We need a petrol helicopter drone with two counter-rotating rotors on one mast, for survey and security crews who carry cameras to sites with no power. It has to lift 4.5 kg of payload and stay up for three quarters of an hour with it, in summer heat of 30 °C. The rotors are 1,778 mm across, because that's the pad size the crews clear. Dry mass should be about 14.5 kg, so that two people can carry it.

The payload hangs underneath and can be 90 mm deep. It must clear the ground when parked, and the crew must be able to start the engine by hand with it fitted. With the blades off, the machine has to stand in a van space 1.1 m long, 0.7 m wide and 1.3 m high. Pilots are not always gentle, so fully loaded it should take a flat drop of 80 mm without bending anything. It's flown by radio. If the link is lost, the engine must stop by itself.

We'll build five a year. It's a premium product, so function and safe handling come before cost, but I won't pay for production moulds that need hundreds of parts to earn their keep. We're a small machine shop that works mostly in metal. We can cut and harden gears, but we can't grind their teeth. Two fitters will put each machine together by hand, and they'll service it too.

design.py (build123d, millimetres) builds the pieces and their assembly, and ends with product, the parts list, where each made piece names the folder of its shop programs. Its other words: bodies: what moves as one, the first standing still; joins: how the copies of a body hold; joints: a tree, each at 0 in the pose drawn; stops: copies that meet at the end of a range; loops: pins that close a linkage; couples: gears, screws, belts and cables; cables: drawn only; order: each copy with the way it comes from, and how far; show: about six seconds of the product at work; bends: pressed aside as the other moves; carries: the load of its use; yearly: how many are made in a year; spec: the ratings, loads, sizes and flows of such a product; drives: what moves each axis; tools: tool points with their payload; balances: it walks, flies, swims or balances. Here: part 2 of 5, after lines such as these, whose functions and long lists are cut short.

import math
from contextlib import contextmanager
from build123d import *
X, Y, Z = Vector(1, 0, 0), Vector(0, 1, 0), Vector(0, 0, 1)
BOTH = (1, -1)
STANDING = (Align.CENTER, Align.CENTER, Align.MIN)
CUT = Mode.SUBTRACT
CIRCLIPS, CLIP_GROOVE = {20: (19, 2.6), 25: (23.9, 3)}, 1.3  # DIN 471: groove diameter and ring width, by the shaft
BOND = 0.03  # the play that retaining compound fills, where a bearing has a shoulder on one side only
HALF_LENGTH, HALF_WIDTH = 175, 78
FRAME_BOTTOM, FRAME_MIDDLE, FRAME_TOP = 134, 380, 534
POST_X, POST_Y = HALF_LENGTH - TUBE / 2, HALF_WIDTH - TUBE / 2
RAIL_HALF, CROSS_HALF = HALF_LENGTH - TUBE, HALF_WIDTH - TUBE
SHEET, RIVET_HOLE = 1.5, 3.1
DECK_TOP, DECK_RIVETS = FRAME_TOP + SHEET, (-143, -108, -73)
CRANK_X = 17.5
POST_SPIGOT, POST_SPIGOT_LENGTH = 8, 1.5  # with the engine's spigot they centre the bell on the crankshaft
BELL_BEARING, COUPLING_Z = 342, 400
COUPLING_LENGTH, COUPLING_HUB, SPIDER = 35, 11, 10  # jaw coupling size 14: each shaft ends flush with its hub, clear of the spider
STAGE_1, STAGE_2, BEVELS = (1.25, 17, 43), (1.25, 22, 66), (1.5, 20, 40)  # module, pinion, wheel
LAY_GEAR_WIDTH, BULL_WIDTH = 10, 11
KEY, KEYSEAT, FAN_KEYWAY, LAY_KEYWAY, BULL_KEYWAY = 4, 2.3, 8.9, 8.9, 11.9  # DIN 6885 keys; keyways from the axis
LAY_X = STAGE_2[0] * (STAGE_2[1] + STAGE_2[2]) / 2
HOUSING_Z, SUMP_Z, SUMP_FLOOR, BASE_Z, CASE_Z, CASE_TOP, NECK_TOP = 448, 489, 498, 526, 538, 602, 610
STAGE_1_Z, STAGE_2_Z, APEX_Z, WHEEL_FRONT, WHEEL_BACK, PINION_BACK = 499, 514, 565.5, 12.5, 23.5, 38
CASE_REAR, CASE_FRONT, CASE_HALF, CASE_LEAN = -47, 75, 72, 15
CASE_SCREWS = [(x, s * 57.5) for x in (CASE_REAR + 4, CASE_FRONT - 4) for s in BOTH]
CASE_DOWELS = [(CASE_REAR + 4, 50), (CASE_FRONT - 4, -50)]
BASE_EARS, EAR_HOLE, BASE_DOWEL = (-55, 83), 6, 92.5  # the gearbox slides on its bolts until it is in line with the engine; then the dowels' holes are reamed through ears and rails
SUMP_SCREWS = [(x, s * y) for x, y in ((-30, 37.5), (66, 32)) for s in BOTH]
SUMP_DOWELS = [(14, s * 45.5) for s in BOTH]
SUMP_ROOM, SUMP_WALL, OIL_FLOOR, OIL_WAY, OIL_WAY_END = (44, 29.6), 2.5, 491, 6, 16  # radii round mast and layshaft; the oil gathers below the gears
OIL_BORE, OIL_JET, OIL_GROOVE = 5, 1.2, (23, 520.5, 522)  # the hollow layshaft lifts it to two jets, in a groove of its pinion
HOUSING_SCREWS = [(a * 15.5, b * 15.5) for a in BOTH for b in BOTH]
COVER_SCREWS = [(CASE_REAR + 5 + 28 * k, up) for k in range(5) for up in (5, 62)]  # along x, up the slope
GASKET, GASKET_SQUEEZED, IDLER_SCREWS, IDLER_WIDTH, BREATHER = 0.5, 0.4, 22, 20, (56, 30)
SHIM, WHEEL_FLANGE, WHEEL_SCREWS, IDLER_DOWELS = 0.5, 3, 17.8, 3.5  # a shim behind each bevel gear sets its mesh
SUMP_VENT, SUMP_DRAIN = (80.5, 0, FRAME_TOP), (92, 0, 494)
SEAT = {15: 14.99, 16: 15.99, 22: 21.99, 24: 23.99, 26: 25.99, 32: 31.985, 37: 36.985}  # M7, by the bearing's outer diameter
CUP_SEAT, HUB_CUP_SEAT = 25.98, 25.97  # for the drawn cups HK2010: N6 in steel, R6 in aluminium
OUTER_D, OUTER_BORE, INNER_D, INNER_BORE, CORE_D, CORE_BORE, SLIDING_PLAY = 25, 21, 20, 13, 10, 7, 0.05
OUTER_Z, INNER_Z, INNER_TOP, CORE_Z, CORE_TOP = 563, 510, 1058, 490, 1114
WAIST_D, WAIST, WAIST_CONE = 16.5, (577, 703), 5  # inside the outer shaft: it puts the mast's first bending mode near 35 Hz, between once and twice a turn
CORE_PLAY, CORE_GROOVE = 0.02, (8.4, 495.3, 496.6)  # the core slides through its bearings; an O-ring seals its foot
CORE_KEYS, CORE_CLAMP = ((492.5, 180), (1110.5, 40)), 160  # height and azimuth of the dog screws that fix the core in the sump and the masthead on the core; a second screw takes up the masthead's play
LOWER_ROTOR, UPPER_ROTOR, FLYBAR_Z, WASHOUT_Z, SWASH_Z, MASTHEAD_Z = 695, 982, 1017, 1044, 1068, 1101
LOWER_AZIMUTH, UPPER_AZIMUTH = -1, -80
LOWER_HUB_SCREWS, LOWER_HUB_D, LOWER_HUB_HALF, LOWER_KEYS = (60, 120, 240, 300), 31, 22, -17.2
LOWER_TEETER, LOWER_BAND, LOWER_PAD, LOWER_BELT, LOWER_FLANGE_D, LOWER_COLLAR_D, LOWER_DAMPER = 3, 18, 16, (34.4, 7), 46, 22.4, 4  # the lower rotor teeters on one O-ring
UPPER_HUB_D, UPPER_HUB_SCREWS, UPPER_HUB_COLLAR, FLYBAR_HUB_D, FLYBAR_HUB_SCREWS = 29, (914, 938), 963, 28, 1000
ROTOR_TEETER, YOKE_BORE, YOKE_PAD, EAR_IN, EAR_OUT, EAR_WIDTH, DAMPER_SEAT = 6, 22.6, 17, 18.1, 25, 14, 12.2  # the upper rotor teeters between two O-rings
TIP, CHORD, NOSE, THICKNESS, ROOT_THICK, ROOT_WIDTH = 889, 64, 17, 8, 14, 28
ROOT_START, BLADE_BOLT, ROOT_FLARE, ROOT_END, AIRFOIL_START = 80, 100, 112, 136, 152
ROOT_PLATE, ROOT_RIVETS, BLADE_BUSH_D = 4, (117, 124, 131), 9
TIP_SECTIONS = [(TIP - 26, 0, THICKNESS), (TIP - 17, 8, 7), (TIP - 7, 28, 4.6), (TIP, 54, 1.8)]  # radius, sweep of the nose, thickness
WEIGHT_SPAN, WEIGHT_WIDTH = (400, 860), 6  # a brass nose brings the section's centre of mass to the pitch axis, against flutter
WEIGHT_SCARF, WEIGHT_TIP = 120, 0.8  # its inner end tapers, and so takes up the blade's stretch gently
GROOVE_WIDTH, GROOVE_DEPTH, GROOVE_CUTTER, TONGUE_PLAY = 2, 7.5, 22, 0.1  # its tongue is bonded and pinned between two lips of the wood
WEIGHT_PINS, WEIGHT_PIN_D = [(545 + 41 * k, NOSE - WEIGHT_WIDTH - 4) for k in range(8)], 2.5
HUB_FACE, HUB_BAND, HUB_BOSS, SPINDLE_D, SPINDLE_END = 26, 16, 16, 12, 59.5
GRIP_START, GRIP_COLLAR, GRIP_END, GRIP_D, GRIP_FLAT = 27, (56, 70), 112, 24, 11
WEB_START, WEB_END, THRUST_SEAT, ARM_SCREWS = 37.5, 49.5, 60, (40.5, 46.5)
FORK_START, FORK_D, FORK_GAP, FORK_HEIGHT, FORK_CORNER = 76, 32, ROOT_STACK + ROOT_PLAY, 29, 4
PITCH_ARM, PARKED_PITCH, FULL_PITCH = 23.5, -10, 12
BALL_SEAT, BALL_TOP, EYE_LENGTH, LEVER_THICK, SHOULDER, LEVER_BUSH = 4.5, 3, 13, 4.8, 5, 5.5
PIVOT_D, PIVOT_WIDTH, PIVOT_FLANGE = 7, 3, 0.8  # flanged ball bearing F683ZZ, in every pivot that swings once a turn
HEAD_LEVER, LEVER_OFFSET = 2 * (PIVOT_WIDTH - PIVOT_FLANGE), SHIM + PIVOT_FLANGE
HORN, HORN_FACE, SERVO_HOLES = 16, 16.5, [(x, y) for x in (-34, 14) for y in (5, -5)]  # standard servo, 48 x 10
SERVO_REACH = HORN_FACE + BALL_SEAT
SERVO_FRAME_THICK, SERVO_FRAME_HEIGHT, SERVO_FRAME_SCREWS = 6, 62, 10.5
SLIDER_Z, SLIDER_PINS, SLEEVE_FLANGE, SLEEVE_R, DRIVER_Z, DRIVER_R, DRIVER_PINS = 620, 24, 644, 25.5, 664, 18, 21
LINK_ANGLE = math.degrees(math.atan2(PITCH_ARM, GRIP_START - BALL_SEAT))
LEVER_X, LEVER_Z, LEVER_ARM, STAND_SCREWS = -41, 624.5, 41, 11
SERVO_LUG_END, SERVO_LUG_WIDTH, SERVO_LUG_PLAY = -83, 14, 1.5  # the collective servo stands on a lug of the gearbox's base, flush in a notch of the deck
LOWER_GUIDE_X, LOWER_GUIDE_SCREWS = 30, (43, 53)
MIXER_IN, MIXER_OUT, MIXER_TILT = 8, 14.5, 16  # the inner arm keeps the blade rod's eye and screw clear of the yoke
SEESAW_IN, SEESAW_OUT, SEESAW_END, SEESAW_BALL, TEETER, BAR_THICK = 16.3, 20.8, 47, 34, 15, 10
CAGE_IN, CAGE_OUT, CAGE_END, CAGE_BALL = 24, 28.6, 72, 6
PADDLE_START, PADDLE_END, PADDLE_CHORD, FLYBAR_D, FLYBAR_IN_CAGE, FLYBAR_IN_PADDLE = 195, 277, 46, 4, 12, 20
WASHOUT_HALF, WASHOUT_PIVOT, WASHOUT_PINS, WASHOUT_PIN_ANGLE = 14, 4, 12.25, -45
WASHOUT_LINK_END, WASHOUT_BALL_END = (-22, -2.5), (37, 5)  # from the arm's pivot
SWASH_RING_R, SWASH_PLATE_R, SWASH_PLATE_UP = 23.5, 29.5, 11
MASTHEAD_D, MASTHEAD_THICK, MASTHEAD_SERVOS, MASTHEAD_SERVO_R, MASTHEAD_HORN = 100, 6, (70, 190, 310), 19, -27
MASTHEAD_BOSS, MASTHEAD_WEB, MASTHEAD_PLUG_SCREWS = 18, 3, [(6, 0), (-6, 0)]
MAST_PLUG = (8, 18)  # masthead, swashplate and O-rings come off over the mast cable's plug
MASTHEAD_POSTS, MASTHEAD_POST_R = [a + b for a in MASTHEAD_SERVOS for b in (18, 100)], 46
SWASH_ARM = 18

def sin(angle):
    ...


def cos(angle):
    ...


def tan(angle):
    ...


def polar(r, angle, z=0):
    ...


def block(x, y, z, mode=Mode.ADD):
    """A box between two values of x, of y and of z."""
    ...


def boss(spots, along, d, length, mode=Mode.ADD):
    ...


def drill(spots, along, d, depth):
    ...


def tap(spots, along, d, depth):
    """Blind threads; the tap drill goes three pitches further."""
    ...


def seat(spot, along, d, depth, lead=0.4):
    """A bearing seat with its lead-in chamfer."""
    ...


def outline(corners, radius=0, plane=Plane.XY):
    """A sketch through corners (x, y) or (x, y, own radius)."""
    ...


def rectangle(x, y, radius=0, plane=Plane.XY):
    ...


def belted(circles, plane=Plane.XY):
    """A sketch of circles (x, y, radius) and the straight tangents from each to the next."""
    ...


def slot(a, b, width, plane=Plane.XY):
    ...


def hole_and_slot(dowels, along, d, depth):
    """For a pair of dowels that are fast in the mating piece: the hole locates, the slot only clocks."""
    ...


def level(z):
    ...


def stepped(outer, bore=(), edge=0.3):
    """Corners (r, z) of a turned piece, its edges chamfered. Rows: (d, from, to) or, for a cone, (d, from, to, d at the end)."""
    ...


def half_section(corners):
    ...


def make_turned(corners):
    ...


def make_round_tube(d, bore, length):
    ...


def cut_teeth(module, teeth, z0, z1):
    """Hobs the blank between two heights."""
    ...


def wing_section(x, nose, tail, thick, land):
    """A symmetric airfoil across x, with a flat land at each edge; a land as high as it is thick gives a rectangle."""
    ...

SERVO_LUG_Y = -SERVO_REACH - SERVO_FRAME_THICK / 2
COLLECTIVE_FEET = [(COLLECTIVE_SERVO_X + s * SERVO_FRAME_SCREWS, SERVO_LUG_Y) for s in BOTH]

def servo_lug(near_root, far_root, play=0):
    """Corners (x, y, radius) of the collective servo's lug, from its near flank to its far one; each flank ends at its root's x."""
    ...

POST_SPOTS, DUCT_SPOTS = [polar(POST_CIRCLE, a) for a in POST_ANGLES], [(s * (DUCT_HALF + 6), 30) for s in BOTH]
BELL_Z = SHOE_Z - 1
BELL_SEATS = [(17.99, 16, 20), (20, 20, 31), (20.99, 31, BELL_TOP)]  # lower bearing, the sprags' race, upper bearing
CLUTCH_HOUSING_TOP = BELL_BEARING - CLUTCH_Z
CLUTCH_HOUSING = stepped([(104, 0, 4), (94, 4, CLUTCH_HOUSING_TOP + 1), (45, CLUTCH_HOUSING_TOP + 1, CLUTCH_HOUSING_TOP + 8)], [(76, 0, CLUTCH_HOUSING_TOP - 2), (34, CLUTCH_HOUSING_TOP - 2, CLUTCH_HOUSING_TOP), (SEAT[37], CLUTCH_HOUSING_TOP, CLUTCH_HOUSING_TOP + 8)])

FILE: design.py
def make_clutch_housing():
    with BuildPart() as piece:
        revolve(half_section(CLUTCH_HOUSING), Axis.Z)
        with BuildSketch(level(4)) as flutes:
            Circle(56)
            Circle(40.5, mode=CUT)
            with PolarLocations(46, 12):
                Rectangle(14, 3, mode=CUT)
            fillet([v for v in flutes.vertices() if abs(math.hypot(v.X, v.Y) - 40.5) < 0.01], 4.2)
        extrude(amount=CLUTCH_HOUSING_TOP + 5, mode=CUT)
        drill(POST_SPOTS, Z, 4.5, 4)
        drill(POST_SPOTS, Z, POST_SPIGOT, POST_SPIGOT_LENGTH + 0.3)
        drill([polar(30, a, CLUTCH_HOUSING_TOP - 2) for a in range(0, 360, 60)], Z, 11, 3)  # vents
    return piece.part


DRIVE_SHAFT_Z = BELL_Z + 15
DRIVE_SHAFT_LENGTH, DRIVE_COLLAR = COUPLING_Z + COUPLING_HUB - DRIVE_SHAFT_Z, BELL_Z + BELL_SEATS[2][1] + 5 - DRIVE_SHAFT_Z
DRIVE_JOURNAL, COUPLING_KEY, COUPLING_KEY_Z = 12.002, 10, 4.5  # j5; the key's middle, from the coupling's end
DRIVE_KEY_Z = COUPLING_Z + COUPLING_KEY_Z - DRIVE_SHAFT_Z
DRIVE_SHAFT = stepped([(DRIVE_JOURNAL, 0, DRIVE_COLLAR), (14.5, DRIVE_COLLAR, DRIVE_COLLAR + 3), (12, DRIVE_COLLAR + 3, DRIVE_SHAFT_LENGTH)], edge=0.5)


def make_drive_shaft():
    """Its collar stands on the bell's upper bearing"""
    with BuildPart() as piece:
        revolve(half_section(DRIVE_SHAFT), Axis.Z)
        keyseat(6, DRIVE_KEY_Z, COUPLING_KEY)
    return piece.part


# ---------------------------------------------------------------- gearbox

HOUSING_HEIGHT = SUMP_Z - HOUSING_Z
INPUT_HOUSING = stepped([(68, 0, 5), (60, 5, HOUSING_HEIGHT)], [(SEAT[24], 0, 6), (20, 6, HOUSING_HEIGHT - 18), (22, HOUSING_HEIGHT - 18, HOUSING_HEIGHT - 12), (SEAT[24], HOUSING_HEIGHT - 12, HOUSING_HEIGHT)], 0.4)  # a pair of bearings under the pinion
HOUSING_DOWELS, HOUSING_POCKETS = [(8, 25.5), (8, -25.5)], HOUSING_HEIGHT - 4


def make_input_housing():
    with BuildPart() as piece:
        revolve(half_section(INPUT_HOUSING), Axis.Z)
        drill(HOUSING_SCREWS, Z, 4.5, HOUSING_HEIGHT)
        for s in BOTH:
            for ends in (((s * 21, -7), (s * 21, 7)), ((-7, s * 21), (0, s * 21))):
                extrude(slot(*ends, 12, level(HOUSING_HEIGHT)), HOUSING_POCKETS, dir=-Z, mode=CUT)
        block((-32, -22), (-3.5, 3.5), (HOUSING_HEIGHT - 18, HOUSING_HEIGHT), CUT)  # the mast cable leaves here
        hole_and_slot([(x, y, HOUSING_HEIGHT) for x, y in HOUSING_DOWELS], -Z, 3, 6)
    return piece.part


def tip_circle(module, teeth):
    return module * (teeth + 2)


INPUT_Z = COUPLING_Z + COUPLING_LENGTH - COUPLING_HUB
INPUT_KEY_Z = COUPLING_Z + COUPLING_LENGTH - COUPLING_KEY_Z - INPUT_Z
INPUT_TEETH = (STAGE_1_Z - 0.5 - INPUT_Z, STAGE_1_Z + LAY_GEAR_WIDTH + 0.3 - INPUT_Z)
INPUT_SEAT, LAY_SEAT, BULL_BORE = 12.006, 14.024, 19.97  # k5; both wheels are pressed on, and their keys only back the fit up
INPUT_SHAFT = stepped([(INPUT_SEAT, 0, SUMP_Z - INPUT_Z), (14, SUMP_Z - INPUT_Z, INPUT_TEETH[0] - 1.5), (14, INPUT_TEETH[0] - 1.5, INPUT_TEETH[0], 17), (tip_circle(*STAGE_1[:2]), *INPUT_TEETH)])


def make_input_shaft():
    with BuildPart() as piece:
        revolve(half_section(INPUT_SHAFT), Axis.Z)
        cut_teeth(*STAGE_1[:2], *INPUT_TEETH)
        keyseat(6, INPUT_KEY_Z, COUPLING_KEY)
    return piece.part


INPUT_COLLAR = stepped([(32, 0, 8), (15.5, 8, 12)], [(12.1, 0, 12)], 0.5)


def make_input_collar():
    with BuildPart() as piece:
        revolve(half_section(INPUT_COLLAR), Axis.Z)
        drill([(16, 0, 4)], -X, 4, 16)
    return piece.part


LAY_Z = SUMP_FLOOR - 5
LAY_TEETH = (STAGE_2_Z - 0.5 - LAY_Z, STAGE_2_Z + BULL_WIDTH + 0.3 - LAY_Z)
LAY_JETS, LAY_KEY = [z - LAY_Z for z in OIL_GROOVE[1:]], 8
OIL_RISE = LAY_JETS[1] + 0.5
LAY_GEAR_TOP = STAGE_1_Z + LAY_GEAR_WIDTH - LAY_Z
LAY_PINION = [(tip_circle(*STAGE_2[:2]), LAY_TEETH[0], LAY_JETS[0]), (OIL_GROOVE[0], *LAY_JETS), (tip_circle(*STAGE_2[:2]), LAY_JETS[1], LAY_TEETH[1])]
LAYSHAFT = stepped([(8, 0, 5), (10.5, 5, 6), (LAY_SEAT, 6, LAY_GEAR_TOP), (18, LAY_GEAR_TOP, LAY_TEETH[0] - 0.8), (18, LAY_TEETH[0] - 0.8, LAY_TEETH[0], 19.6), *LAY_PINION, (10.5, LAY_TEETH[1], BASE_Z - LAY_Z), (8, BASE_Z - LAY_Z, BASE_Z + 7 - LAY_Z)])
LAY_KEY_Z, KEYWAY_CORNER = 6.2 + LAY_KEY / 2, 0.6


def keyseat(r, z, length):
    """For a parallel key 4 x 4 to DIN 6885, on +x; with a negative radius, on -x."""
    side = math.copysign(1, r)
    extrude(slot((0, z - (length - KEY) / 2), (0, z + (length - KEY) / 2), KEY, Plane.YZ.offset(r - side * KEYSEAT)), 3, dir=X * side, mode=CUT)


def keyway(reach, length):
    """In a hardened hub, on +x."""
    extrude(rectangle((0, reach), (-KEY / 2, KEY / 2), KEYWAY_CORNER), length, dir=Z, mode=CUT)


def make_layshaft():
    """It is the oil pump: its open foot stands in the sump's well, the oil climbs the spinning bore, and two jets throw it on the bull gear's teeth."""
    with BuildPart() as piece:
        revolve(half_section(LAYSHAFT), Axis.Z)
        drill([(0, 0, 0)], Z, OIL_BORE, OIL_RISE)
        cross_drill(sum(LAY_JETS) / 2, 90, OIL_JET, OIL_GROOVE[0])
        cut_teeth(*STAGE_2[:2], *LAY_TEETH)
        keyseat(7, LAY_KEY_Z, LAY_KEY)
    return piece.part


LAY_GEAR = stepped([(tip_circle(STAGE_1[0], STAGE_1[2]), 0, LAY_GEAR_WIDTH)], [(14, 0, LAY_GEAR_WIDTH)])
BULL_KEY, WEB_CORNER, BULL_WEB, LAY_WEB = 10, 1, (30, 72, 3.8), (25, 43, 3.3)  # a web's inner and outer diameter, and how deep it lies under each face
BULL_GEAR = stepped([(tip_circle(STAGE_2[0], STAGE_2[2]), 0, BULL_WIDTH), (27.6, BULL_WIDTH, BULL_WIDTH + 0.8, 26), (26, BULL_WIDTH + 0.8, BASE_Z - STAGE_2_Z)], [(BULL_BORE, 0, BASE_Z - STAGE_2_Z)])
BULL_KEY_Z = STAGE_2_Z + 6.5 - INNER_Z


def sink_web(inner, outer, deep, width):
    for face in (0, width):
        revolve(rectangle((inner / 2, outer / 2), (face - deep, face + deep), WEB_CORNER, Plane.XZ), Axis.Z, mode=CUT)


def make_lay_gear():
    with BuildPart() as piece:
        revolve(half_section(LAY_GEAR), Axis.Z)
        cut_teeth(STAGE_1[0], STAGE_1[2], 0, LAY_GEAR_WIDTH)
        keyway(LAY_KEYWAY, LAY_GEAR_WIDTH)
        sink_web(*LAY_WEB, LAY_GEAR_WIDTH)
    return piece.part


def make_bull_gear():
    with BuildPart() as piece:
        revolve(half_section(BULL_GEAR), Axis.Z)
        cut_teeth(STAGE_2[0], STAGE_2[2], 0, BULL_WIDTH)
        keyway(BULL_KEYWAY, BULL_WIDTH + 2)
        sink_web(*BULL_WEB, BULL_WIDTH)
        drill([polar(sum(BULL_WEB[:2]) / 4, a) for a in range(0, 360, 45)], Z, 13, BULL_WIDTH)
    return piece.part


def sump_room(z, wall=0):
    return belted([(x, 0, r + wall) for x, r in zip((0, LAY_X), SUMP_ROOM)], level(z))


def sump_outline(z):
    with BuildSketch(level(z)) as sketch:
        add(sump_room(0, SUMP_WALL))
        add(rectangle((LAY_X, SUMP_DRAIN[0]), (-6, 6), 1))
        with Locations(*SUMP_SCREWS, *SUMP_DOWELS):
            Circle(5)
        offset(amount=5.5)
        offset(amount=-5.5)
    return sketch.sketch


def oil_pocket(z):
    """The floor is sunk round an island, which holds the core and its screw, the input housing and the layshaft's bearing."""
    (dowel_x, dowel_y), corner = HOUSING_DOWELS[0], 4.1
    side = [(-SUMP_ROOM[0] - 9, 4.5), (-9, 4.5, corner), (-9, 21, 8), (CRANK_X + dowel_x - 4, 21, corner), (CRANK_X + dowel_x - 4, dowel_y + 4, 3), (CRANK_X + dowel_x + 2, dowel_y + 4, 3), (CRANK_X + 21.5, 18, 3), (CRANK_X + 21.5, 12, corner), (LAY_X + 12, 12, 11)]
    with BuildSketch(level(z)) as sketch:
        add(sump_room(0))
        add(outline(side + [(x, -y, *r) for x, y, *r in side[::-1]]), mode=CUT)
        fillet(sketch.vertices().group_by(Axis.X)[0], corner)
    return sketch.sketch


def make_sump():
    height, floor, well = BASE_Z - SUMP_Z, SUMP_FLOOR - SUMP_Z, OIL_FLOOR - SUMP_Z
    with BuildPart() as piece:
        extrude(sump_outline(0), height, dir=Z)
        extrude(sump_room(floor), height, dir=Z, mode=CUT)
        extrude(oil_pocket(well), height, dir=Z, mode=CUT)
        seat((LAY_X, 0, floor), -Z, SEAT[16], 5)
        drill([(LAY_X, 0, well)], Z, 13, floor)
        extrude(slot((LAY_X, 0), (LAY_X, OIL_WAY_END), OIL_WAY, level(well)), floor, dir=Z, mode=CUT)
        drill([(CRANK_X, 0, 0)], Z, 20, floor)
        drill([(0, 0, 0)], Z, CORE_BORE, floor)
        seat((0, 0, floor), -Z, CORE_D, SUMP_FLOOR - CORE_Z)
        drill([(0, 0, CORE_KEYS[0][0] - SUMP_Z)], -X, 4, 13)
        drill([(-13, 0, CORE_KEYS[0][0] - SUMP_Z)], -X, 4.5, SUMP_ROOM[0])
        drill([Vector(SUMP_DRAIN) - Z * SUMP_Z], -X, 5, 10)
        drill(SUMP_SCREWS, Z, 4.5, height)
        drill([(CRANK_X + x, y) for x, y in HOUSING_SCREWS], Z, 4, floor)
        drill([(CRANK_X + x, y) for x, y in HOUSING_DOWELS], Z, 3, floor)
        hole_and_slot([(x, y, height) for x, y in SUMP_DOWELS], -Z, 4, 7)
    return piece.part


BASE_DOWELS = [(BASE_DOWEL, s * POST_Y) for s in BOTH]
IDLER_SPOTS = [(a * IDLER_SCREWS, b * (PINION_BACK + IDLER_WIDTH / 2)) for a in BOTH for b in BOTH]
IDLER_DOWEL_SPOTS = [(a * IDLER_SCREWS, b * (PINION_BACK + IDLER_DOWELS)) for a in BOTH for b in BOTH]


def make_gearbox_base():
    under, top, boss_top = FRAME_TOP - BASE_Z, CASE_Z - BASE_Z, APEX_Z - WHEEL_BACK - BASE_Z
    side = [(CASE_REAR, -CROSS_HALF, 6), (BASE_EARS[0] - 7, -CROSS_HALF), (BASE_EARS[0] - 7, -HALF_WIDTH + 0.5), (BASE_DOWEL + 5, -HALF_WIDTH + 0.5), (BASE_DOWEL + 5, -CROSS_HALF), (CASE_FRONT, -CROSS_HALF, 6)]
    pad = [(-36, -52), (28, -52), (CASE_FRONT - 2, -39), (SUMP_DRAIN[0] - 3, -13), (SUMP_DRAIN[0] - 3, 13), (CASE_FRONT - 2, 39), (28, 52), (-36, 52), (CASE_REAR + 0.5, 16)]
    pad += servo_lug(-42, CASE_REAR + 0.5)[::-1]
    lug, lug_top = servo_lug(CASE_REAR, CASE_REAR)[::-1], DECK_TOP - BASE_Z
    with BuildPart() as piece:
        extrude(outline(side + [(x, -y, *r) for x, y, *r in side[::-1]] + lug, 4, level(under)), top - under, dir=Z)
        extrude(outline(pad, 8), under, dir=Z)
        block((SERVO_LUG_END, CASE_REAR), (SERVO_LUG_Y - SERVO_LUG_WIDTH, SERVO_LUG_Y + SERVO_LUG_WIDTH), (lug_top, top), CUT)
        drill(COLLECTIVE_FEET, Z, 3.4, lug_top)
        boss([(0, 0, top)], Z, 40, boss_top - top)
        with BuildSketch():
            Circle(38)
            Circle(20.5, mode=CUT)
        extrude(amount=under - 1, mode=CUT)
        drill([(0, 0, 0)], Z, 29, boss_top)
        seat((0, 0, 0), Z, SEAT[32], 7)
        seat((0, 0, boss_top), -Z, SEAT[32], 7)
        seat((LAY_X, 0, 0), Z, SEAT[22], 7)
        drill([(LAY_X, 0, 0)], Z, 19, top)
        drill(SUMP_SCREWS + IDLER_SPOTS, Z, 4, top)
        drill(SUMP_DOWELS, Z, 4, 7)
        drill(CASE_DOWELS + BASE_DOWELS, Z, 3, top)
        drill([SUMP_VENT[:2]], Z, 5, under)
        drill([(x, y, top) for x, y in IDLER_DOWEL_SPOTS], -Z, 3, 6)
        drill(CASE_SCREWS, Z, 4.5, top)
        drill([(x, s * POST_Y) for x in BASE_EARS for s in BOTH], Z, EAR_HOLE, top)
    return piece.part


def case_side(s):
    """The plane of one sloping side: x along the case, y up the slope, z outward."""
    return Plane(origin=(0, s * CASE_HALF, 0), x_dir=(-s, 0, 0), z_dir=(0, s * cos(CASE_LEAN), sin(CASE_LEAN)))


CASE_HEIGHT = CASE_TOP - CASE_Z
CASE_WINDOW = ((CASE_REAR + 9, CASE_FRONT - 9), (10, 57))


def make_gearbox_case():
    top_half, neck = CASE_HALF - CASE_HEIGHT * tan(CASE_LEAN), NECK_TOP - CASE_Z
    under = APEX_Z + WHEEL_BACK - CASE_Z
    with BuildPart() as piece:
        extrude(outline([(-CASE_HALF, 0), (CASE_HALF, 0), (top_half, CASE_HEIGHT), (-top_half, CASE_HEIGHT)], plane=Plane.YZ.offset(CASE_REAR)), CASE_FRONT - CASE_REAR, dir=X)
        boss([(0, 0, CASE_HEIGHT)], Z, 43, neck - CASE_HEIGHT)
        with BuildSketch(level(under)):
            add(rectangle((CASE_REAR + 8, CASE_FRONT - 8), (-45, 45), 9))
            Circle(22, mode=CUT)
        extrude(amount=CASE_HEIGHT - 5 - under, mode=CUT)
        extrude(rectangle((CASE_REAR + 4, CASE_FRONT - 4), (-45, 45), 9), under, dir=Z, mode=CUT)
        extrude(rectangle((CASE_REAR + 13, CASE_FRONT - 13), (-61, 61), 9), 14, dir=Z, mode=CUT)
        for s in BOTH:
            side = case_side(s)
            extrude(rectangle(sorted(-s * x for x in CASE_WINDOW[0]), CASE_WINDOW[1], 7, side), -30, mode=CUT)
            tap([side.from_local_coords((-s * x, up, 0)) for x, up in COVER_SCREWS], -side.z_dir, 2.5, 5)
        drill([(0, 0, under)], Z, 34, neck - under)
        seat((0, 0, under), Z, SEAT[37], 7)
        seat((0, 0, neck), -Z, SEAT[37], 7)
        tap(CASE_SCREWS, Z, 4, 9)
        hole_and_slot(CASE_DOWELS, Z, 3, 6)
        tap([(LEVER_X - 2, s * STAND_SCREWS, CASE_HEIGHT) for s in BOTH], -Z, 3, 7)
        drill([(x, 0, CASE_HEIGHT) for x in LOWER_GUIDE_SCREWS], -Z, 3, 5)
        drill([(*BREATHER, CASE_HEIGHT)], -Z, 5, 5)
    return piece.part


COVER_MIDDLE = (CASE_REAR + CASE_FRONT) / 2


def make_cover(thick, window=False):
    half = (CASE_FRONT - CASE_REAR) / 2
    with BuildPart() as piece:
        extrude(rectangle((-half, half), (0.7, CASE_HEIGHT / cos(CASE_LEAN)), 2), thick, dir=Z)
        drill([(x - COVER_MIDDLE, up) for x, up in COVER_SCREWS], Z, 2.9, thick)
        if window:
            extrude(rectangle([x - COVER_MIDDLE for x in CASE_WINDOW[0]], CASE_WINDOW[1], 7), thick, dir=Z, mode=CUT)
    return piece.part


def make_gearbox_cover():
    return make_cover(SHEET)


def make_cover_gasket():
    return make_cover(GASKET, True)


IDLER_FOOT = 6
IDLER_FOOT_DOWELS = [(s * IDLER_SCREWS, CASE_Z - APEX_Z, IDLER_DOWELS) for s in BOTH]


def make_idler_block():
    """Its bore lies along z, its foot toward -y."""
    foot = CASE_Z - APEX_Z
    side = [(IDLER_SCREWS + 5.5, foot, 0), (IDLER_SCREWS + 5.5, foot + IDLER_FOOT, 1), (16, foot + IDLER_FOOT, 2.2), (16, 16, 15)]
    with BuildPart() as piece:
        extrude(outline(side + [(-x, y, r) for x, y, r in side[::-1]]), IDLER_WIDTH, dir=Z)
        drill([(0, 0, 0)], Z, 23, IDLER_WIDTH)
        seat((0, 0, 0), Z, SEAT[26], 8)
        seat((0, 0, IDLER_WIDTH), -Z, SEAT[26], 8)
        drill([(s * IDLER_SCREWS, foot, IDLER_WIDTH / 2) for s in BOTH], Y, 4.5, IDLER_FOOT)
        hole_and_slot(IDLER_FOOT_DOWELS, Y, 3, IDLER_FOOT)
    return piece.part


IDLER_PIN = 3.2
IDLER_SHAFT = stepped([(10, -14, IDLER_WIDTH), (12.8, IDLER_WIDTH, IDLER_WIDTH + 2)])


def make_idler_shaft():
    with BuildPart() as piece:
        revolve(half_section(IDLER_SHAFT), Axis.Z)
        drill([(5, 0, -IDLER_PIN)], -X, 3, 10)
    return piece.part


# ---------------------------------------------------------------- mast

OUTER_TOP, OUTER_FLANGE = LOWER_ROTOR + HUB_BAND / 2 - OUTER_Z, APEX_Z + WHEEL_FRONT - OUTER_Z
OUTER_FOOT, OUTER_BORES = [(30, 0, OUTER_FLANGE - WHEEL_FLANGE), (41, OUTER_FLANGE - WHEEL_FLANGE, OUTER_FLANGE)], [(CUP_SEAT, 0, 10), (OUTER_BORE, 10, OUTER_TOP)]
OUTER_SHAFT = stepped(OUTER_FOOT + [(OUTER_D, OUTER_FLANGE, NECK_TOP - OUTER_Z), (OUTER_D - SLIDING_PLAY, NECK_TOP - OUTER_Z, OUTER_TOP)], OUTER_BORES)
WHEEL_SPOTS = [polar(WHEEL_SCREWS, a) for a in range(0, 360, 60)]


def cross_drill(z, angle, d, across):
    drill([polar(across / 2, angle, z)], -polar(1, angle), d, across)


def make_outer_shaft():
    """The upper bevel wheel is bolted to its flange; its foot holds a needle bearing."""
    with BuildPart() as piece:
        revolve(half_section(OUTER_SHAFT), Axis.Z)
        drill([spot + Z * OUTER_FLANGE for spot in WHEEL_SPOTS], -Z, 3.2, WHEEL_FLANGE)
        for a in LOWER_HUB_SCREWS[:2]:
            cross_drill(LOWER_ROTOR + LOWER_KEYS - OUTER_Z, LOWER_AZIMUTH + a, 3.5, OUTER_D)
    return piece.part


MAST_COLLAR = stepped([(28.5, 0, 0.5), (32, 0.5, 6)], [(OUTER_D, 0, 6)])


def make_mast_collar():
    """Stands on the case's upper bearing and carries the lower rotor at rest."""
    with BuildPart() as piece:
        revolve(half_section(MAST_COLLAR), Axis.Z)
        cross_drill(3.2, 90, 3, 32)
    return piece.part


INNER_LENGTH, INNER_SEATS = INNER_TOP - INNER_Z, LOWER_ROTOR + 25 - INNER_Z
INNER_BORES = [(SEAT[15], 0, 4), (INNER_BORE, 4, INNER_LENGTH - 4), (SEAT[15], INNER_LENGTH - 4, INNER_LENGTH)]
INNER_CLIP, WHEEL_KEY_Z = APEX_Z - WHEEL_FRONT - INNER_Z, APEX_Z - (WHEEL_FRONT + WHEEL_BACK - SHIM) / 2 - INNER_Z
WAIST_ENDS = [z - INNER_Z for z in (WAIST[0], WAIST[0] + WAIST_CONE, WAIST[1] - WAIST_CONE, WAIST[1])]
INNER_WAIST = [(INNER_D, *WAIST_ENDS[:2], WAIST_D), (WAIST_D, *WAIST_ENDS[1:3]), (WAIST_D, *WAIST_ENDS[2:], INNER_D)]
INNER_SHAFT = stepped([(INNER_D, 0, WAIST_ENDS[0]), *INNER_WAIST, (INNER_D, WAIST_ENDS[3], INNER_SEATS), (INNER_D, INNER_SEATS, INNER_SEATS + 1, INNER_D - SLIDING_PLAY), (INNER_D - SLIDING_PLAY, INNER_SEATS + 1, INNER_LENGTH)], INNER_BORES)


def make_inner_shaft():
    """Its nut clamps bull gear, bearings and lower bevel wheel against a circlip."""
    with BuildPart() as piece:
        revolve(half_section(INNER_SHAFT), Axis.Z)
        revolve(rectangle((CIRCLIPS[INNER_D][0] / 2, INNER_D), (INNER_CLIP, INNER_CLIP + CLIP_GROOVE), plane=Plane.XZ), Axis.Z, mode=CUT)
        keyseat(INNER_D / 2, BULL_KEY_Z, BULL_KEY)
        for s in BOTH:
            keyseat(s * INNER_D / 2, WHEEL_KEY_Z, BULL_KEY)
        for z in UPPER_HUB_SCREWS:
            cross_drill(z - INNER_Z, UPPER_AZIMUTH + 90, 4, INNER_D)
        cross_drill(FLYBAR_HUB_SCREWS - INNER_Z, UPPER_AZIMUTH + 90, 3, INNER_D)
    return piece.part


BEARING_SPACER = stepped([(23, 0, APEX_Z - WHEEL_BACK - BASE_Z - 14)], [(INNER_D + 0.1, 0, APEX_Z - WHEEL_BACK - BASE_Z - 14)], 0)


def make_bearing_spacer():
    """Between the main bearings' inner rings, as long as the base's shoulder between their outer ones."""
    return make_turned(BEARING_SPACER)


CORE_LENGTH, CORE_SEAL = CORE_TOP - CORE_Z, [z - CORE_Z for z in CORE_GROOVE[1:]]
CORE = stepped([(CORE_D - CORE_PLAY, 0, CORE_LENGTH)], [(CORE_BORE, 0, CORE_LENGTH)], 0.3)


def make_core():
    with BuildPart() as piece:
        revolve(half_section(CORE), Axis.Z)
        revolve(rectangle((CORE_GROOVE[0] / 2, CORE_D), CORE_SEAL, plane=Plane.XZ), Axis.Z, mode=CUT)
        for z, angle in CORE_KEYS:
            drill([(0, 0, z - CORE_Z)], polar(1, angle), 2.5, CORE_D)
    return piece.part


# ---------------------------------------------------------------- blades, grips and hubs

ROOT_SPOTS = [(x, 0) for x in ROOT_RIVETS]
NOTCH_Y, SCARF_END = NOSE - WEIGHT_WIDTH, WEIGHT_SPAN[0] + WEIGHT_SCARF
SCARF_START = WEIGHT_SPAN[0] - WEIGHT_SCARF * (WEIGHT_TIP + 1) / (WEIGHT_WIDTH - WEIGHT_TIP)

NOTCH = [(SCARF_START, NOSE + 1), (SCARF_END, NOTCH_Y), (WEIGHT_SPAN[1], NOTCH_Y), (WEIGHT_SPAN[1], NOSE + 1)]
NOTCH_RELIEF = (WEIGHT_SPAN[1] - 1, NOTCH_Y + 1)
GROOVE_PATH = [(x, NOTCH_Y - GROOVE_DEPTH + GROOVE_CUTTER / 2) for x in (SCARF_END + GROOVE_CUTTER / 2, WEIGHT_SPAN[1] - GROOVE_CUTTER / 2 - 4)]


def make_blade():
    """Its nose points to +y; turned over, it serves the other rotor"""
    half = ROOT_WIDTH / 2
    root = [wing_section(x, nose, tail, ROOT_THICK, ROOT_THICK) for x, nose, tail in ((ROOT_START, half, -half), (ROOT_FLARE, half, -half), (ROOT_END, NOSE - 1, -34))]
    wing = [wing_section(x, NOSE - sweep, NOSE - CHORD, thick, 1) for x, sweep, thick in [(AIRFOIL_START, 0, THICKNESS), *TIP_SECTIONS]]
    with BuildPart() as piece:
        loft(root + wing, ruled=True)
        fillet(piece.edges().filter_by(Axis.Z).group_by(Axis.X)[0], 9)
        drill([(BLADE_BOLT, 0, ROOT_THICK / 2)], -Z, BLADE_BUSH_D, ROOT_THICK)
        drill([(x, y, ROOT_THICK / 2) for x, y in ROOT_SPOTS], -Z, RIVET_HOLE, ROOT_THICK)
        extrude(outline(NOTCH), THICKNESS, both=True, mode=CUT)
        drill([(*NOTCH_RELIEF, THICKNESS)], -Z, 3.4, 2 * THICKNESS)  # the cutter's relief, filled with epoxy
        extrude(slot(*GROOVE_PATH, GROOVE_CUTTER), GROOVE_WIDTH / 2, both=True, mode=CUT)
        drill([(x, y, THICKNESS) for x, y in WEIGHT_PINS], -Z, WEIGHT_PIN_D + 0.05, 2 * THICKNESS)
    return piece.part


def make_nose_weight():
    """The blade's own nose over this span, with a tongue behind it."""
    (start, _), (end, _) = GROOVE_PATH
    side = [(9, NOTCH_Y + 1, 0), (9, NOTCH_Y, 0), (6, NOTCH_Y, 3.2), (-1.5, NOTCH_Y - GROOVE_DEPTH + TONGUE_PLAY, 3)]
    tongue = [(start - past, y, r) for past, y, r in side] + [(end + past, y, r) for past, y, r in side[::-1]]
    with BuildPart() as piece:
        extrude(wing_section(WEIGHT_SPAN[0], NOSE, NOSE - CHORD, THICKNESS, 1), WEIGHT_SPAN[1] - WEIGHT_SPAN[0], dir=X)
        extrude(outline(NOTCH), THICKNESS, both=True, mode=Mode.INTERSECT)
        extrude(outline(tongue), GROOVE_WIDTH / 2 - TONGUE_PLAY, both=True)
        drill([(x, y, THICKNESS) for x, y in WEIGHT_PINS], -Z, WEIGHT_PIN_D + 0.05, 2 * THICKNESS)
    return piece.part


def make_root_plate():
    """Bonded and riveted to each face of the root, the plates spread the bolt's pull over the wood."""
    side = [(ROOT_START, ROOT_WIDTH / 2, 9), (ROOT_FLARE, ROOT_WIDTH / 2, 20), (ROOT_END, 4, 3.5)]
    with BuildPart() as piece:
        extrude(outline(side + [(x, -y, r) for x, y, r in side[::-1]]), ROOT_PLATE, dir=Z)
        drill([(BLADE_BOLT, 0)], Z, BLADE_BUSH_D, ROOT_PLATE)
        drill(ROOT_SPOTS, Z, RIVET_HOLE, ROOT_PLATE)
    return piece.part


BLADE_BUSH = stepped([(BLADE_BUSH_D - 0.1, 0, FORK_GAP)], [(6.1, 0, FORK_GAP)])
GRIP_BORE, GRIP_WEB, GRIP_SEAT = 21.2, 12.6, 15.97  # round the thrust bearing; round the spindle; R7 for the drawn cups HK1210
GRIP = stepped(
    [(GRIP_D, GRIP_START, GRIP_COLLAR[0]), (28, *GRIP_COLLAR), (FORK_D, GRIP_COLLAR[1], GRIP_END)],
    [(GRIP_SEAT, GRIP_START, WEB_START), (GRIP_WEB, WEB_START, WEB_END - 0.6), (GRIP_WEB, WEB_END - 0.6, WEB_END, GRIP_SEAT), (GRIP_SEAT, WEB_END, THRUST_SEAT), (GRIP_BORE, THRUST_SEAT, GRIP_END)],
    0.4,
)


def make_blade_bush():
    return make_turned(BLADE_BUSH)


def make_grip():
    """Along z, the blade bolt along y, the pitch arm's flat on +x. The fork is wider than the bore, so its cheeks are flat and clamp the bush."""
    with BuildPart() as piece:
        revolve(half_section(GRIP), Axis.Z)
        extrude(rectangle((-FORK_GAP / 2, FORK_GAP / 2), (FORK_START, GRIP_END + 10), FORK_CORNER, Plane.YZ), FORK_D, both=True, mode=CUT)
        for s in BOTH:
            block((-FORK_D, FORK_D), (s * FORK_HEIGHT / 2, s * FORK_D), (GRIP_COLLAR[1], GRIP_END), CUT)
        block((GRIP_FLAT, GRIP_D), (-GRIP_D, GRIP_D), (GRIP_START, WEB_END + 1), CUT)
        drill([(GRIP_FLAT, 0, z) for z in ARM_SCREWS], -X, 3, GRIP_FLAT)
        cross_drill(BLADE_BOLT, 90, 6, FORK_D)
    return piece.part


def make_pitch_arm():
    """In the rotor's plane: x along the blade."""
    corners = [(GRIP_START, GRIP_FLAT, 0), (WEB_END + 0.5, GRIP_FLAT, 0), (WEB_END + 0.5, GRIP_FLAT + 3.5, 1), (GRIP_START + 5.5, GRIP_FLAT + 3.5, 3.2), (GRIP_START + 5.5, PITCH_ARM + 4.5, 2), (GRIP_START, PITCH_ARM + 4.5, 0.5)]
    with BuildPart() as piece:
        extrude(outline(corners), 4, both=True)
        drill([(x, GRIP_FLAT, 0) for x in ARM_SCREWS], Y, 3.2, 3.5)
        drill([(GRIP_START, PITCH_ARM, 0)], X, 3, 5.5)
    return piece.part


SPINDLE_ROOT, SPINDLE_THREAD = 1, 13  # the radius at the hub's face; the depth of M6 in its end


def add_spindles():
    """Both feathering spindles, along z, in one piece with their yoke."""
    r = SPINDLE_D / 2
    for s in BOTH:
        side = [(0, HUB_FACE - 1, 0), (r + 1.5, HUB_FACE - 1, 0), (r + 1.5, HUB_FACE, 0), (r, HUB_FACE, SPINDLE_ROOT), (r, SPINDLE_END - 0.5, 0), (r - 0.5, SPINDLE_END, 0), (0, SPINDLE_END, 0)]
        revolve(half_section([(x, s * z, radius) for x, z, radius in side]), Axis.Z)
        tap([Z * s * SPINDLE_END], Z * -s, 6, SPINDLE_THREAD)


YOKE_MIDDLE, LOWER_EAR_IN = 21.5, LOWER_PAD + EAR_IN - YOKE_PAD
LOWER_EAR_OUT = LOWER_EAR_IN + EAR_OUT - EAR_IN
LOWER_PADS = (LOWER_HUB_D + 0.2, 2 * LOWER_PAD)  # across the flats of the belt
LOWER_SEAT = -round(LOWER_COLLAR_D / 2 / cos(LOWER_TEETER) + (LOWER_FLANGE_D / 2 - 0.3) * tan(LOWER_TEETER), 2)
LOWER_HUB = stepped(
    [(LOWER_FLANGE_D, -LOWER_HUB_HALF, LOWER_SEAT), (LOWER_HUB_D, LOWER_SEAT, -LOWER_BELT[1]), (LOWER_BELT[0], -LOWER_BELT[1], LOWER_BELT[1]), (LOWER_HUB_D, LOWER_BELT[1], LOWER_HUB_HALF)],
    [(OUTER_D, -LOWER_HUB_HALF, HUB_BAND / 2), (OUTER_BORE, HUB_BAND / 2, LOWER_HUB_HALF - 10), (HUB_CUP_SEAT, LOWER_HUB_HALF - 10, LOWER_HUB_HALF)],
)


def make_lower_hub():
    """Four dog screws key it to the outer shaft. Its two pads take the teeter bushes; its flange carries the O-ring and stops the yoke."""
    with BuildPart() as piece:
        revolve(half_section(LOWER_HUB), Axis.Z)
        with BuildSketch(level(-LOWER_BELT[1])):
            Circle(LOWER_FLANGE_D / 2)
            Rectangle(*LOWER_PADS, mode=CUT)
        extrude(amount=2 * LOWER_BELT[1], mode=CUT)
        cross_drill(0, 90, 8, 2 * LOWER_PAD)
        for a in LOWER_HUB_SCREWS[:2]:
            cross_drill(LOWER_KEYS, a, 5, LOWER_FLANGE_D)
    return piece.part


def make_lower_yoke():
    """Carries both lower blades round the hub, whose mast lies along y, and teeters about x on two pins that screw into it."""
    window, quarter = LOWER_HUB_D / 2 + 1, [(LOWER_EAR_OUT, 9, 6), (LOWER_COLLAR_D / 2 + 1.3, YOKE_MIDDLE, 0)]
    half = quarter + [(-x, z, r) for x, z, r in quarter[::-1]]
    with BuildPart() as piece:
        extrude(outline(half + [(-x, -z, r) for x, z, r in half], plane=Plane.XZ), LOWER_BAND / 2, both=True)
        extrude(rectangle((-LOWER_EAR_IN, LOWER_EAR_IN), (-window, window), 10.5, Plane.XZ), LOWER_BAND / 2, both=True, mode=CUT)
        for s in BOTH:
            boss([Z * s * YOKE_MIDDLE], Z * s, LOWER_COLLAR_D, HUB_FACE - YOKE_MIDDLE)
        add_spindles()
        cross_drill(0, 0, 8, 2 * LOWER_EAR_OUT)
    return piece.part


def make_yoke():
    """Carries both upper blades round the mast, which lies along y, and teeters about x."""
    with BuildPart() as piece:
        with BuildSketch(Plane.XZ):
            Circle(15)
            Rectangle(HUB_BOSS, 2 * HUB_FACE)
            Rectangle(2 * YOKE_PAD, EAR_WIDTH)
            offset(amount=3.2, kind=Kind.INTERSECTION)
            offset(amount=-3.2)
        extrude(amount=HUB_BAND / 2, both=True)
        add_spindles()
        drill([Y * -HUB_BAND / 2], Y, YOKE_BORE, HUB_BAND)
        for s in BOTH:
            drill([X * s * YOKE_PAD], X * -s, 8, 3.2)
    return piece.part


COLLAR_AT, HUB_BOTTOM, HUB_TOP = UPPER_HUB_COLLAR - UPPER_ROTOR, UPPER_HUB_SCREWS[0] - 5 - UPPER_ROTOR, EAR_WIDTH / 2
COLLAR_SCREWS, COLLAR_D, COLLAR_UNDER, YOKE_STOPS = range(0, 360, 60), 36, COLLAR_AT - 6, (15.5, 17.5)
YOKE_STOP_FACE = -round(HUB_BAND / 2 / cos(ROTOR_TEETER) + YOKE_STOPS[1] * tan(ROTOR_TEETER), 2)


def make_upper_hub():
    """A sleeve screwed to the mast; the yoke hangs between its two ears, and two lugs stop it."""
    with BuildPart() as piece:
        revolve(half_section(stepped([(UPPER_HUB_D, HUB_BOTTOM, COLLAR_UNDER)], edge=0)), Axis.Z)
        with BuildSketch(level(COLLAR_UNDER)) as collar:
            Circle(COLLAR_D / 2)
            add(rectangle((-EAR_WIDTH / 2, EAR_WIDTH / 2), (-EAR_OUT, EAR_OUT)))
            fillet([v for v in collar.vertices() if abs(math.hypot(v.X, v.Y) - COLLAR_D / 2) < 0.01 and abs(v.Y) > 1], 3.2)
        extrude(amount=-DAMPER_SEAT - COLLAR_UNDER)
        for s in BOTH:
            block((-EAR_WIDTH / 2, EAR_WIDTH / 2), (s * EAR_IN, s * EAR_OUT), (-DAMPER_SEAT, HUB_TOP))
            block([s * x for x in YOKE_STOPS], (-4, 4), (-DAMPER_SEAT, YOKE_STOP_FACE))
        seat(Z * HUB_BOTTOM, Z, INNER_D, -HUB_BOTTOM)
        cross_drill(0, 90, 8, 2 * EAR_OUT)
        for z in UPPER_HUB_SCREWS:
            cross_drill(z - UPPER_ROTOR, 90, 4.1, UPPER_HUB_D)
        for a in COLLAR_SCREWS[:3]:
            cross_drill(COLLAR_AT, a, 4, 2 * EAR_OUT)
    return piece.part


PIN_THREAD, PIN_RELIEF, PIN_HEAD, PIN_FLATS = EAR_OUT - EAR_IN, 2, 3.5, 10
TEETER_PIN = stepped([(5.98, -PIN_THREAD - 4, -PIN_THREAD), (8, -PIN_THREAD, -PIN_RELIEF), (6.4, -PIN_RELIEF, 0), (12, 0, PIN_HEAD)])


def make_teeter_pin():
    """Screws M8 into the upper hub's ear or the lower yoke; its end runs in a bush."""
    with BuildPart() as piece:
        revolve(half_section(TEETER_PIN), Axis.Z)
        for s in BOTH:
            block((s * PIN_FLATS / 2, s * 7), (-7, 7), (0, PIN_HEAD), CUT)
    return piece.part


# ---------------------------------------------------------------- lower collective

FLANGE_AT = SLEEVE_FLANGE - SLIDER_Z
DRIVER_ANGLES = [LINK_ANGLE + a for a in (45, 135, 225, 315)]
PITCH_SLEEVE = stepped([(30 - BOND, -3, 2), (32, 2, 6), (37, 6, FLANGE_AT - 4), (2 * SLEEVE_R, FLANGE_AT - 4, FLANGE_AT + 4)], [(OUTER_D + 0.5, -3, FLANGE_AT - 16), (28, FLANGE_AT - 16, FLANGE_AT + 4)], 0.4)


def make_pitch_sleeve():
    with BuildPart() as piece:
        revolve(half_section(PITCH_SLEEVE), Axis.Z)
        drill([polar(DRIVER_PINS, a, FLANGE_AT + 4) for a in DRIVER_ANGLES], -Z, 3.1, 8)
        for s in BOTH:
            tap([polar(s * SLEEVE_R, LINK_ANGLE, FLANGE_AT)], polar(-s, LINK_ANGLE), 3, 6)
    return piece.part


def make_pitch_ring():
    with BuildPart() as piece:
        with BuildSketch(level(-5)) as plan:
            Circle(21)
            Rectangle(10, 2 * SLIDER_PINS)
            Rectangle(27, 10, align=(Align.MIN, Align.CENTER))
            fillet([v for v in plan.vertices() if abs(math.hypot(v.X, v.Y) - 21) < 0.01], 3.2)
        extrude(amount=10)
        drill([(0, 0, -5)], Z, 35, 10)
        seat((0, 0, 5), -Z, 37 + BOND, 7)
        drill([(0, SLIDER_PINS, 0)], -Y, 3, 2 * SLIDER_PINS)
        drill([(27, 0, 0)], -X, 3, 10)
    return piece.part


def make_driver():
    """Turns the pitch sleeve by four pins."""
    with BuildPart() as piece:
        with BuildSketch() as plan:
            Circle(DRIVER_R)
            for a in DRIVER_ANGLES[:2]:
                SlotOverall(57, 10, rotation=a)
            fillet([v for v in plan.vertices() if abs(math.hypot(v.X, v.Y) - DRIVER_R) < 0.01], 3.2)
        extrude(amount=8)
        seat((0, 0, 8), -Z, OUTER_D, 8)
        cross_drill(4, LINK_ANGLE, 4, 2 * DRIVER_R)
        drill([polar(DRIVER_PINS, a) for a in DRIVER_ANGLES], Z, 3, 8)
    return piece.part


def make_collective_lever():
    """A fork about its pivot, the y axis; the tail points to -x."""
    inside, outside, reach = SLIDER_PINS + 0.1, SLIDER_PINS + 0.1 + LEVER_THICK, -LEVER_X + 8
    corners = [(reach, inside, 0), (reach, outside, 0), (-17, outside, 8), (-17, BALL_SEAT + 6, 3.2), (-LEVER_ARM - 5, BALL_SEAT + 6, 2), (-LEVER_ARM - 5, BALL_SEAT, 0), (-17, BALL_SEAT, 3.2), (-17, -outside, 8), (reach, -outside, 0), (reach, -inside, 0), (-10, -inside, 3.2), (-10, inside, 3.2)]
    with BuildPart() as piece:
        extrude(outline(corners), 4.5, both=True)
        drill([(0, outside, 0)], -Y, LEVER_BUSH, 2 * outside)
        extrude(slot((-LEVER_X - 1, 0), (-LEVER_X + 1.5, 0), 4.05, Plane.XZ), outside, both=True, mode=CUT)
        drill([(-LEVER_ARM, BALL_SEAT, 0)], Y, 3, 6)
    return piece.part


def make_lever_stand():
    """x across the aircraft, y upward, z toward the nose; the pivot is at z = 0."""
    top = LEVER_Z - CASE_TOP + 5
    side = [(SLIDER_PINS, 0, 0), (SLIDER_PINS, top, 0), (SLIDER_PINS - 6, top, 1), (SLIDER_PINS - 6, 5, 3.2)]
    with BuildPart() as piece:
        extrude(outline(side + [(-x, y, r) for x, y, r in side[::-1]], plane=level(-6)), 10, dir=Z)
        drill([(SLIDER_PINS, LEVER_Z - CASE_TOP, 0)], -X, 3, 2 * SLIDER_PINS)
        drill([(s * STAND_SCREWS, 0, -2) for s in BOTH], Y, 3.4, 5)
    return piece.part


LOWER_STROKE = PITCH_ARM * (sin(FULL_PITCH) - sin(PARKED_PITCH))


def make_lower_guide():
    """x outward from the mast, y upward."""
    low = SLIDER_Z - CASE_TOP
    with BuildPart() as piece:
        extrude(outline([(0, 0, 0), (29, 0, 0), (29, 5, 1), (6, 5, 3.2), (6, 28, 3.2), (33, 28, 1), (33, 33, 1), (0, 33, 0)]), 7, both=True)
        extrude(slot((low - 0.3, 0), (low + LOWER_STROKE + 0.3, 0), 3.1, Plane.YZ), 8, mode=CUT)
        drill([(x - LOWER_GUIDE_X, 0, 0) for x in LOWER_GUIDE_SCREWS], Y, 3.4, 5)
        drill([(x - LOWER_GUIDE_X, 33, 0) for x in LOWER_GUIDE_SCREWS], -Y, 6.5, 5)
    return piece.part


def make_servo_frame():
    """Takes a standard servo, 40 x 20, whose output stands on the origin."""
    ends = (-10 - SERVO_FRAME_HEIGHT / 2, -10 + SERVO_FRAME_HEIGHT / 2)
    with BuildPart() as piece:
        extrude(rectangle(ends, (-15, 15)), SERVO_FRAME_THICK, dir=-Z)
        extrude(rectangle((-30.3, 10.3), (-10.3, 10.3), 2.1), SERVO_FRAME_THICK, dir=-Z, mode=CUT)
        drill(SERVO_HOLES, -Z, 3, SERVO_FRAME_THICK)
        for x, way in zip(ends, (X, -X)):
            tap([(x, s * SERVO_FRAME_SCREWS, -SERVO_FRAME_THICK / 2) for s in BOTH], way, 3, 7.5)
    return piece.part


# ---------------------------------------------------------------- flybar, washout, swashplate and masthead


def make_lever(holes):
    """A flat lever on a pair of flanged bearings at the origin, with a hole (x, y, diameter) at each end."""
    rows = [holes[0], (0, 0, PIVOT_D), holes[1]]
    with BuildPart() as piece:
        extrude(belted([(x, y, 5 if d == PIVOT_D else 3.6) for x, y, d in rows]), HEAD_LEVER, dir=Z)
        for x, y, d in rows:
            drill([(x, y)], Z, d, HEAD_LEVER)
    return piece.part


def make_mixer():
    return make_lever([(-MIXER_IN, 0, 3), (MIXER_OUT, 0, 3)])


def make_washout_arm():
    return make_lever([(*WASHOUT_LINK_END, PIVOT_D), (*WASHOUT_BALL_END, 3)])


STOP_R, FLYBAR_HUB_R, FLYBAR_HUB_FOOT = 18.6, SEESAW_IN - LEVER_OFFSET, UPPER_ROTOR + DAMPER_SEAT - FLYBAR_Z
STOP_FACE = -round(BAR_THICK / 2 / cos(TEETER) + math.sqrt((STOP_R - 0.3) ** 2 - SEESAW_IN**2) * tan(TEETER), 2)
FLYBAR_HUB = stepped([(FLYBAR_HUB_D, FLYBAR_HUB_FOOT, -11), (2 * STOP_R, -11, STOP_FACE), (2 * FLYBAR_HUB_R, STOP_FACE, 7)], [(INNER_D, FLYBAR_HUB_FOOT, 7)])


def make_flybar_hub():
    """Its flange stops the seesaw, and its foot presses the yoke's upper O-ring."""
    with BuildPart() as piece:
        revolve(half_section(FLYBAR_HUB), Axis.Z)
        cross_drill(0, 0, 3, 2 * FLYBAR_HUB_R)
        cross_drill(FLYBAR_HUB_SCREWS - FLYBAR_Z, 90, 3.1, FLYBAR_HUB_D)
        drill([polar(s * WASHOUT_PINS, WASHOUT_PIN_ANGLE, 7) for s in BOTH], -Z, 2, 7)
    return piece.part


def make_seesaw():
    with BuildPart() as piece:
        extrude(rectangle((-SEESAW_OUT, SEESAW_OUT), (-SEESAW_END, SEESAW_END), 7), BAR_THICK / 2, both=True)
        extrude(rectangle((-SEESAW_IN, SEESAW_IN), (6 - SEESAW_END, SEESAW_END - 6), 3.2), BAR_THICK / 2, both=True, mode=CUT)
        cross_drill(0, 0, PIVOT_D, 2 * SEESAW_OUT)
        cross_drill(0, 90, PIVOT_D, 2 * SEESAW_END)
        for s in BOTH:
            drill([(s * SEESAW_OUT, -s * SEESAW_BALL, 0)], X * -s, 3, 6)
            drill([(-s * SEESAW_OUT, -s * SEESAW_BALL, 0)], X * s, 6, 6)  # the driver reaches the ball's screw here
    return piece.part


def make_cage():
    side = [(CAGE_OUT, 51, 8), (6, 58, 4), (6, CAGE_END, 2)]
    half = [(x, -y, r) for x, y, r in side[::-1]] + side
    with BuildPart() as piece:
        extrude(outline(half + [(-x, -y, r) for x, y, r in half]), BAR_THICK / 2, both=True)
        extrude(rectangle((-CAGE_IN, CAGE_IN), (-SEESAW_END - LEVER_OFFSET, SEESAW_END + LEVER_OFFSET), 6), BAR_THICK / 2, both=True, mode=CUT)
        drill([(0, CAGE_END, 0)], -Y, 3, 2 * CAGE_END)
        for s in BOTH:
            tap([(0, s * CAGE_END, 0)], Y * -s, FLYBAR_D, FLYBAR_IN_CAGE + 1)
            drill([(s * CAGE_OUT, -s * CAGE_BALL, 0)], X * -s, 3, 6)
    return piece.part


FLYBAR_LENGTH = PADDLE_START + FLYBAR_IN_PADDLE - CAGE_END + FLYBAR_IN_CAGE


def make_flybar():
    return make_round_tube(FLYBAR_D, 0, FLYBAR_LENGTH)


def make_paddle():
    """Along x from its root, its nose toward +y."""
    nose, length = PADDLE_CHORD * 0.28, PADDLE_END - PADDLE_START
    with BuildPart() as piece:
        extrude(wing_section(0, nose, nose - PADDLE_CHORD, 9, 1.2), length, dir=X)
        extrude(rectangle((-5, length), (nose - PADDLE_CHORD - 0.5, nose + 0.5), 6, level(-9)), 18, dir=Z, mode=Mode.INTERSECT)
        drill([(0, 0, 0)], X, FLYBAR_D + 0.3, FLYBAR_IN_PADDLE + 2)
        drill([(0, 0, 0)], X, 5.6, 8)  # for a heat-set insert M4
    return piece.part


def make_washout_base():
    with BuildPart() as piece:
        extrude(rectangle((-WASHOUT_HALF, WASHOUT_HALF), (-WASHOUT_HALF, WASHOUT_HALF), 5), 5, both=True)
        seat((0, 0, 5), -Z, INNER_D, 10)
        drill([polar(s * WASHOUT_PINS, WASHOUT_PIN_ANGLE, 5) for s in BOTH], -Z, 2.1, 10)
        for s in BOTH:
            drill([(s * WASHOUT_PIVOT, s * WASHOUT_HALF, 0)], Y * -s, 3, 8)
    return piece.part


def make_washout_link():
    """Hinged about y at its far end; the ball link stands on its top."""
    with BuildPart() as piece:
        extrude(rectangle((-3.5, 3.5), (-3.2, WASHOUT_HALF), 1, level(-3.5)), 9, dir=Z)
        tap([(0, WASHOUT_HALF, 0)], -Y, 3, 6)
        drill([(0, 0, 5.5)], -Z, 3, 9)
    return piece.part


SWASH_RING = stepped([(2 * SWASH_RING_R, -4.5, 5)], [(37 + BOND, -4.5, 3.5), (34.5, 3.5, 5)], 0.4)
SWASH_PLATE = stepped([(25 - BOND, -4.5, 3.5), (28.5, 3.5, 7), (2 * SWASH_PLATE_R, 7, 15)], [(19 + BOND, -4.5, 3), (17, 3, 10), (42, 10, 15)], 0.4)


def make_swash_ring():
    with BuildPart() as piece:
        revolve(half_section(SWASH_RING), Axis.Z)
        for a in (0, 90):
            cross_drill(0, a, 3, 2 * SWASH_RING_R)
    return piece.part


def make_swashplate():
    with BuildPart() as piece:
        revolve(half_section(SWASH_PLATE), Axis.Z)
        for a in MASTHEAD_SERVOS:
            tap([polar(SWASH_PLATE_R, a, SWASH_PLATE_UP)], -polar(1, a), 3, 5.5)
    return piece.part


def turned_about_mast(point, angle):
    return Vector(point).rotate(Axis.Z, angle)


MASTHEAD_FEET = [turned_about_mast((MASTHEAD_SERVO_R + s * SERVO_FRAME_SCREWS, SERVO_REACH + SERVO_FRAME_THICK / 2), a) for a in MASTHEAD_SERVOS for s in BOTH]
MASTHEAD_POST_SPOTS = [polar(MASTHEAD_POST_R, a) for a in MASTHEAD_POSTS]


def make_masthead_plate():
    """The core's end seats in its boss, held by two set screws."""
    top, (key_z, key_angle) = CORE_TOP + 1 - MASTHEAD_Z, CORE_KEYS[1]
    with BuildPart() as piece:
        Cylinder(MASTHEAD_D / 2, MASTHEAD_THICK, align=STANDING)
        boss([(0, 0)], Z, MASTHEAD_BOSS, top)
        with BuildSketch():
            Circle(MASTHEAD_POST_R - 4)
            Circle(MASTHEAD_BOSS / 2, mode=CUT)
        extrude(amount=MASTHEAD_THICK - MASTHEAD_WEB, mode=CUT)
        drill([(0, 0)], Z, MAST_PLUG[0] + 0.4, top)
        seat((0, 0, 0), Z, CORE_D, top - 1)
        for angle in (key_angle, CORE_CLAMP):
            drill([(0, 0, key_z - MASTHEAD_Z)], polar(1, angle), 4, MASTHEAD_BOSS)
        drill(MASTHEAD_FEET + MASTHEAD_POST_SPOTS, Z, 3.4, MASTHEAD_THICK)
        for a in MASTHEAD_SERVOS:
            extrude(slot(tuple(polar(30, a))[:2], tuple(polar(35, a))[:2], 13), MASTHEAD_THICK, dir=Z, mode=CUT)
    return piece.part


def make_masthead_cap():
    with BuildPart() as piece:
        Cylinder(MASTHEAD_D / 2 + 1, SHEET, align=STANDING)
        drill(MASTHEAD_FEET + MASTHEAD_POST_SPOTS + MASTHEAD_PLUG_SCREWS, Z, 3.4, SHEET)
    return piece.part


def make_swash_arm():
    """Hinged on one servo's horn, it keeps the swashplate from turning; its rod screws in along x."""
    with BuildPart() as piece:
        extrude(outline([(-4, -4, 3.9), (SWASH_ARM, -4, 1), (SWASH_ARM, 4, 1), (-4, 4, 3.9)], plane=level(-3.5)), 3.4 + BALL_SEAT, dir=Z)
        block((-5, 5), (-5, 5), (-4, BALL_SEAT - 0.1 - LEVER_THICK), CUT)
        drill([(0, 0, -4)], Z, LEVER_BUSH, 10)
        tap([(SWASH_ARM, 0, 0)], -X, 3, 9)
    return piece.part
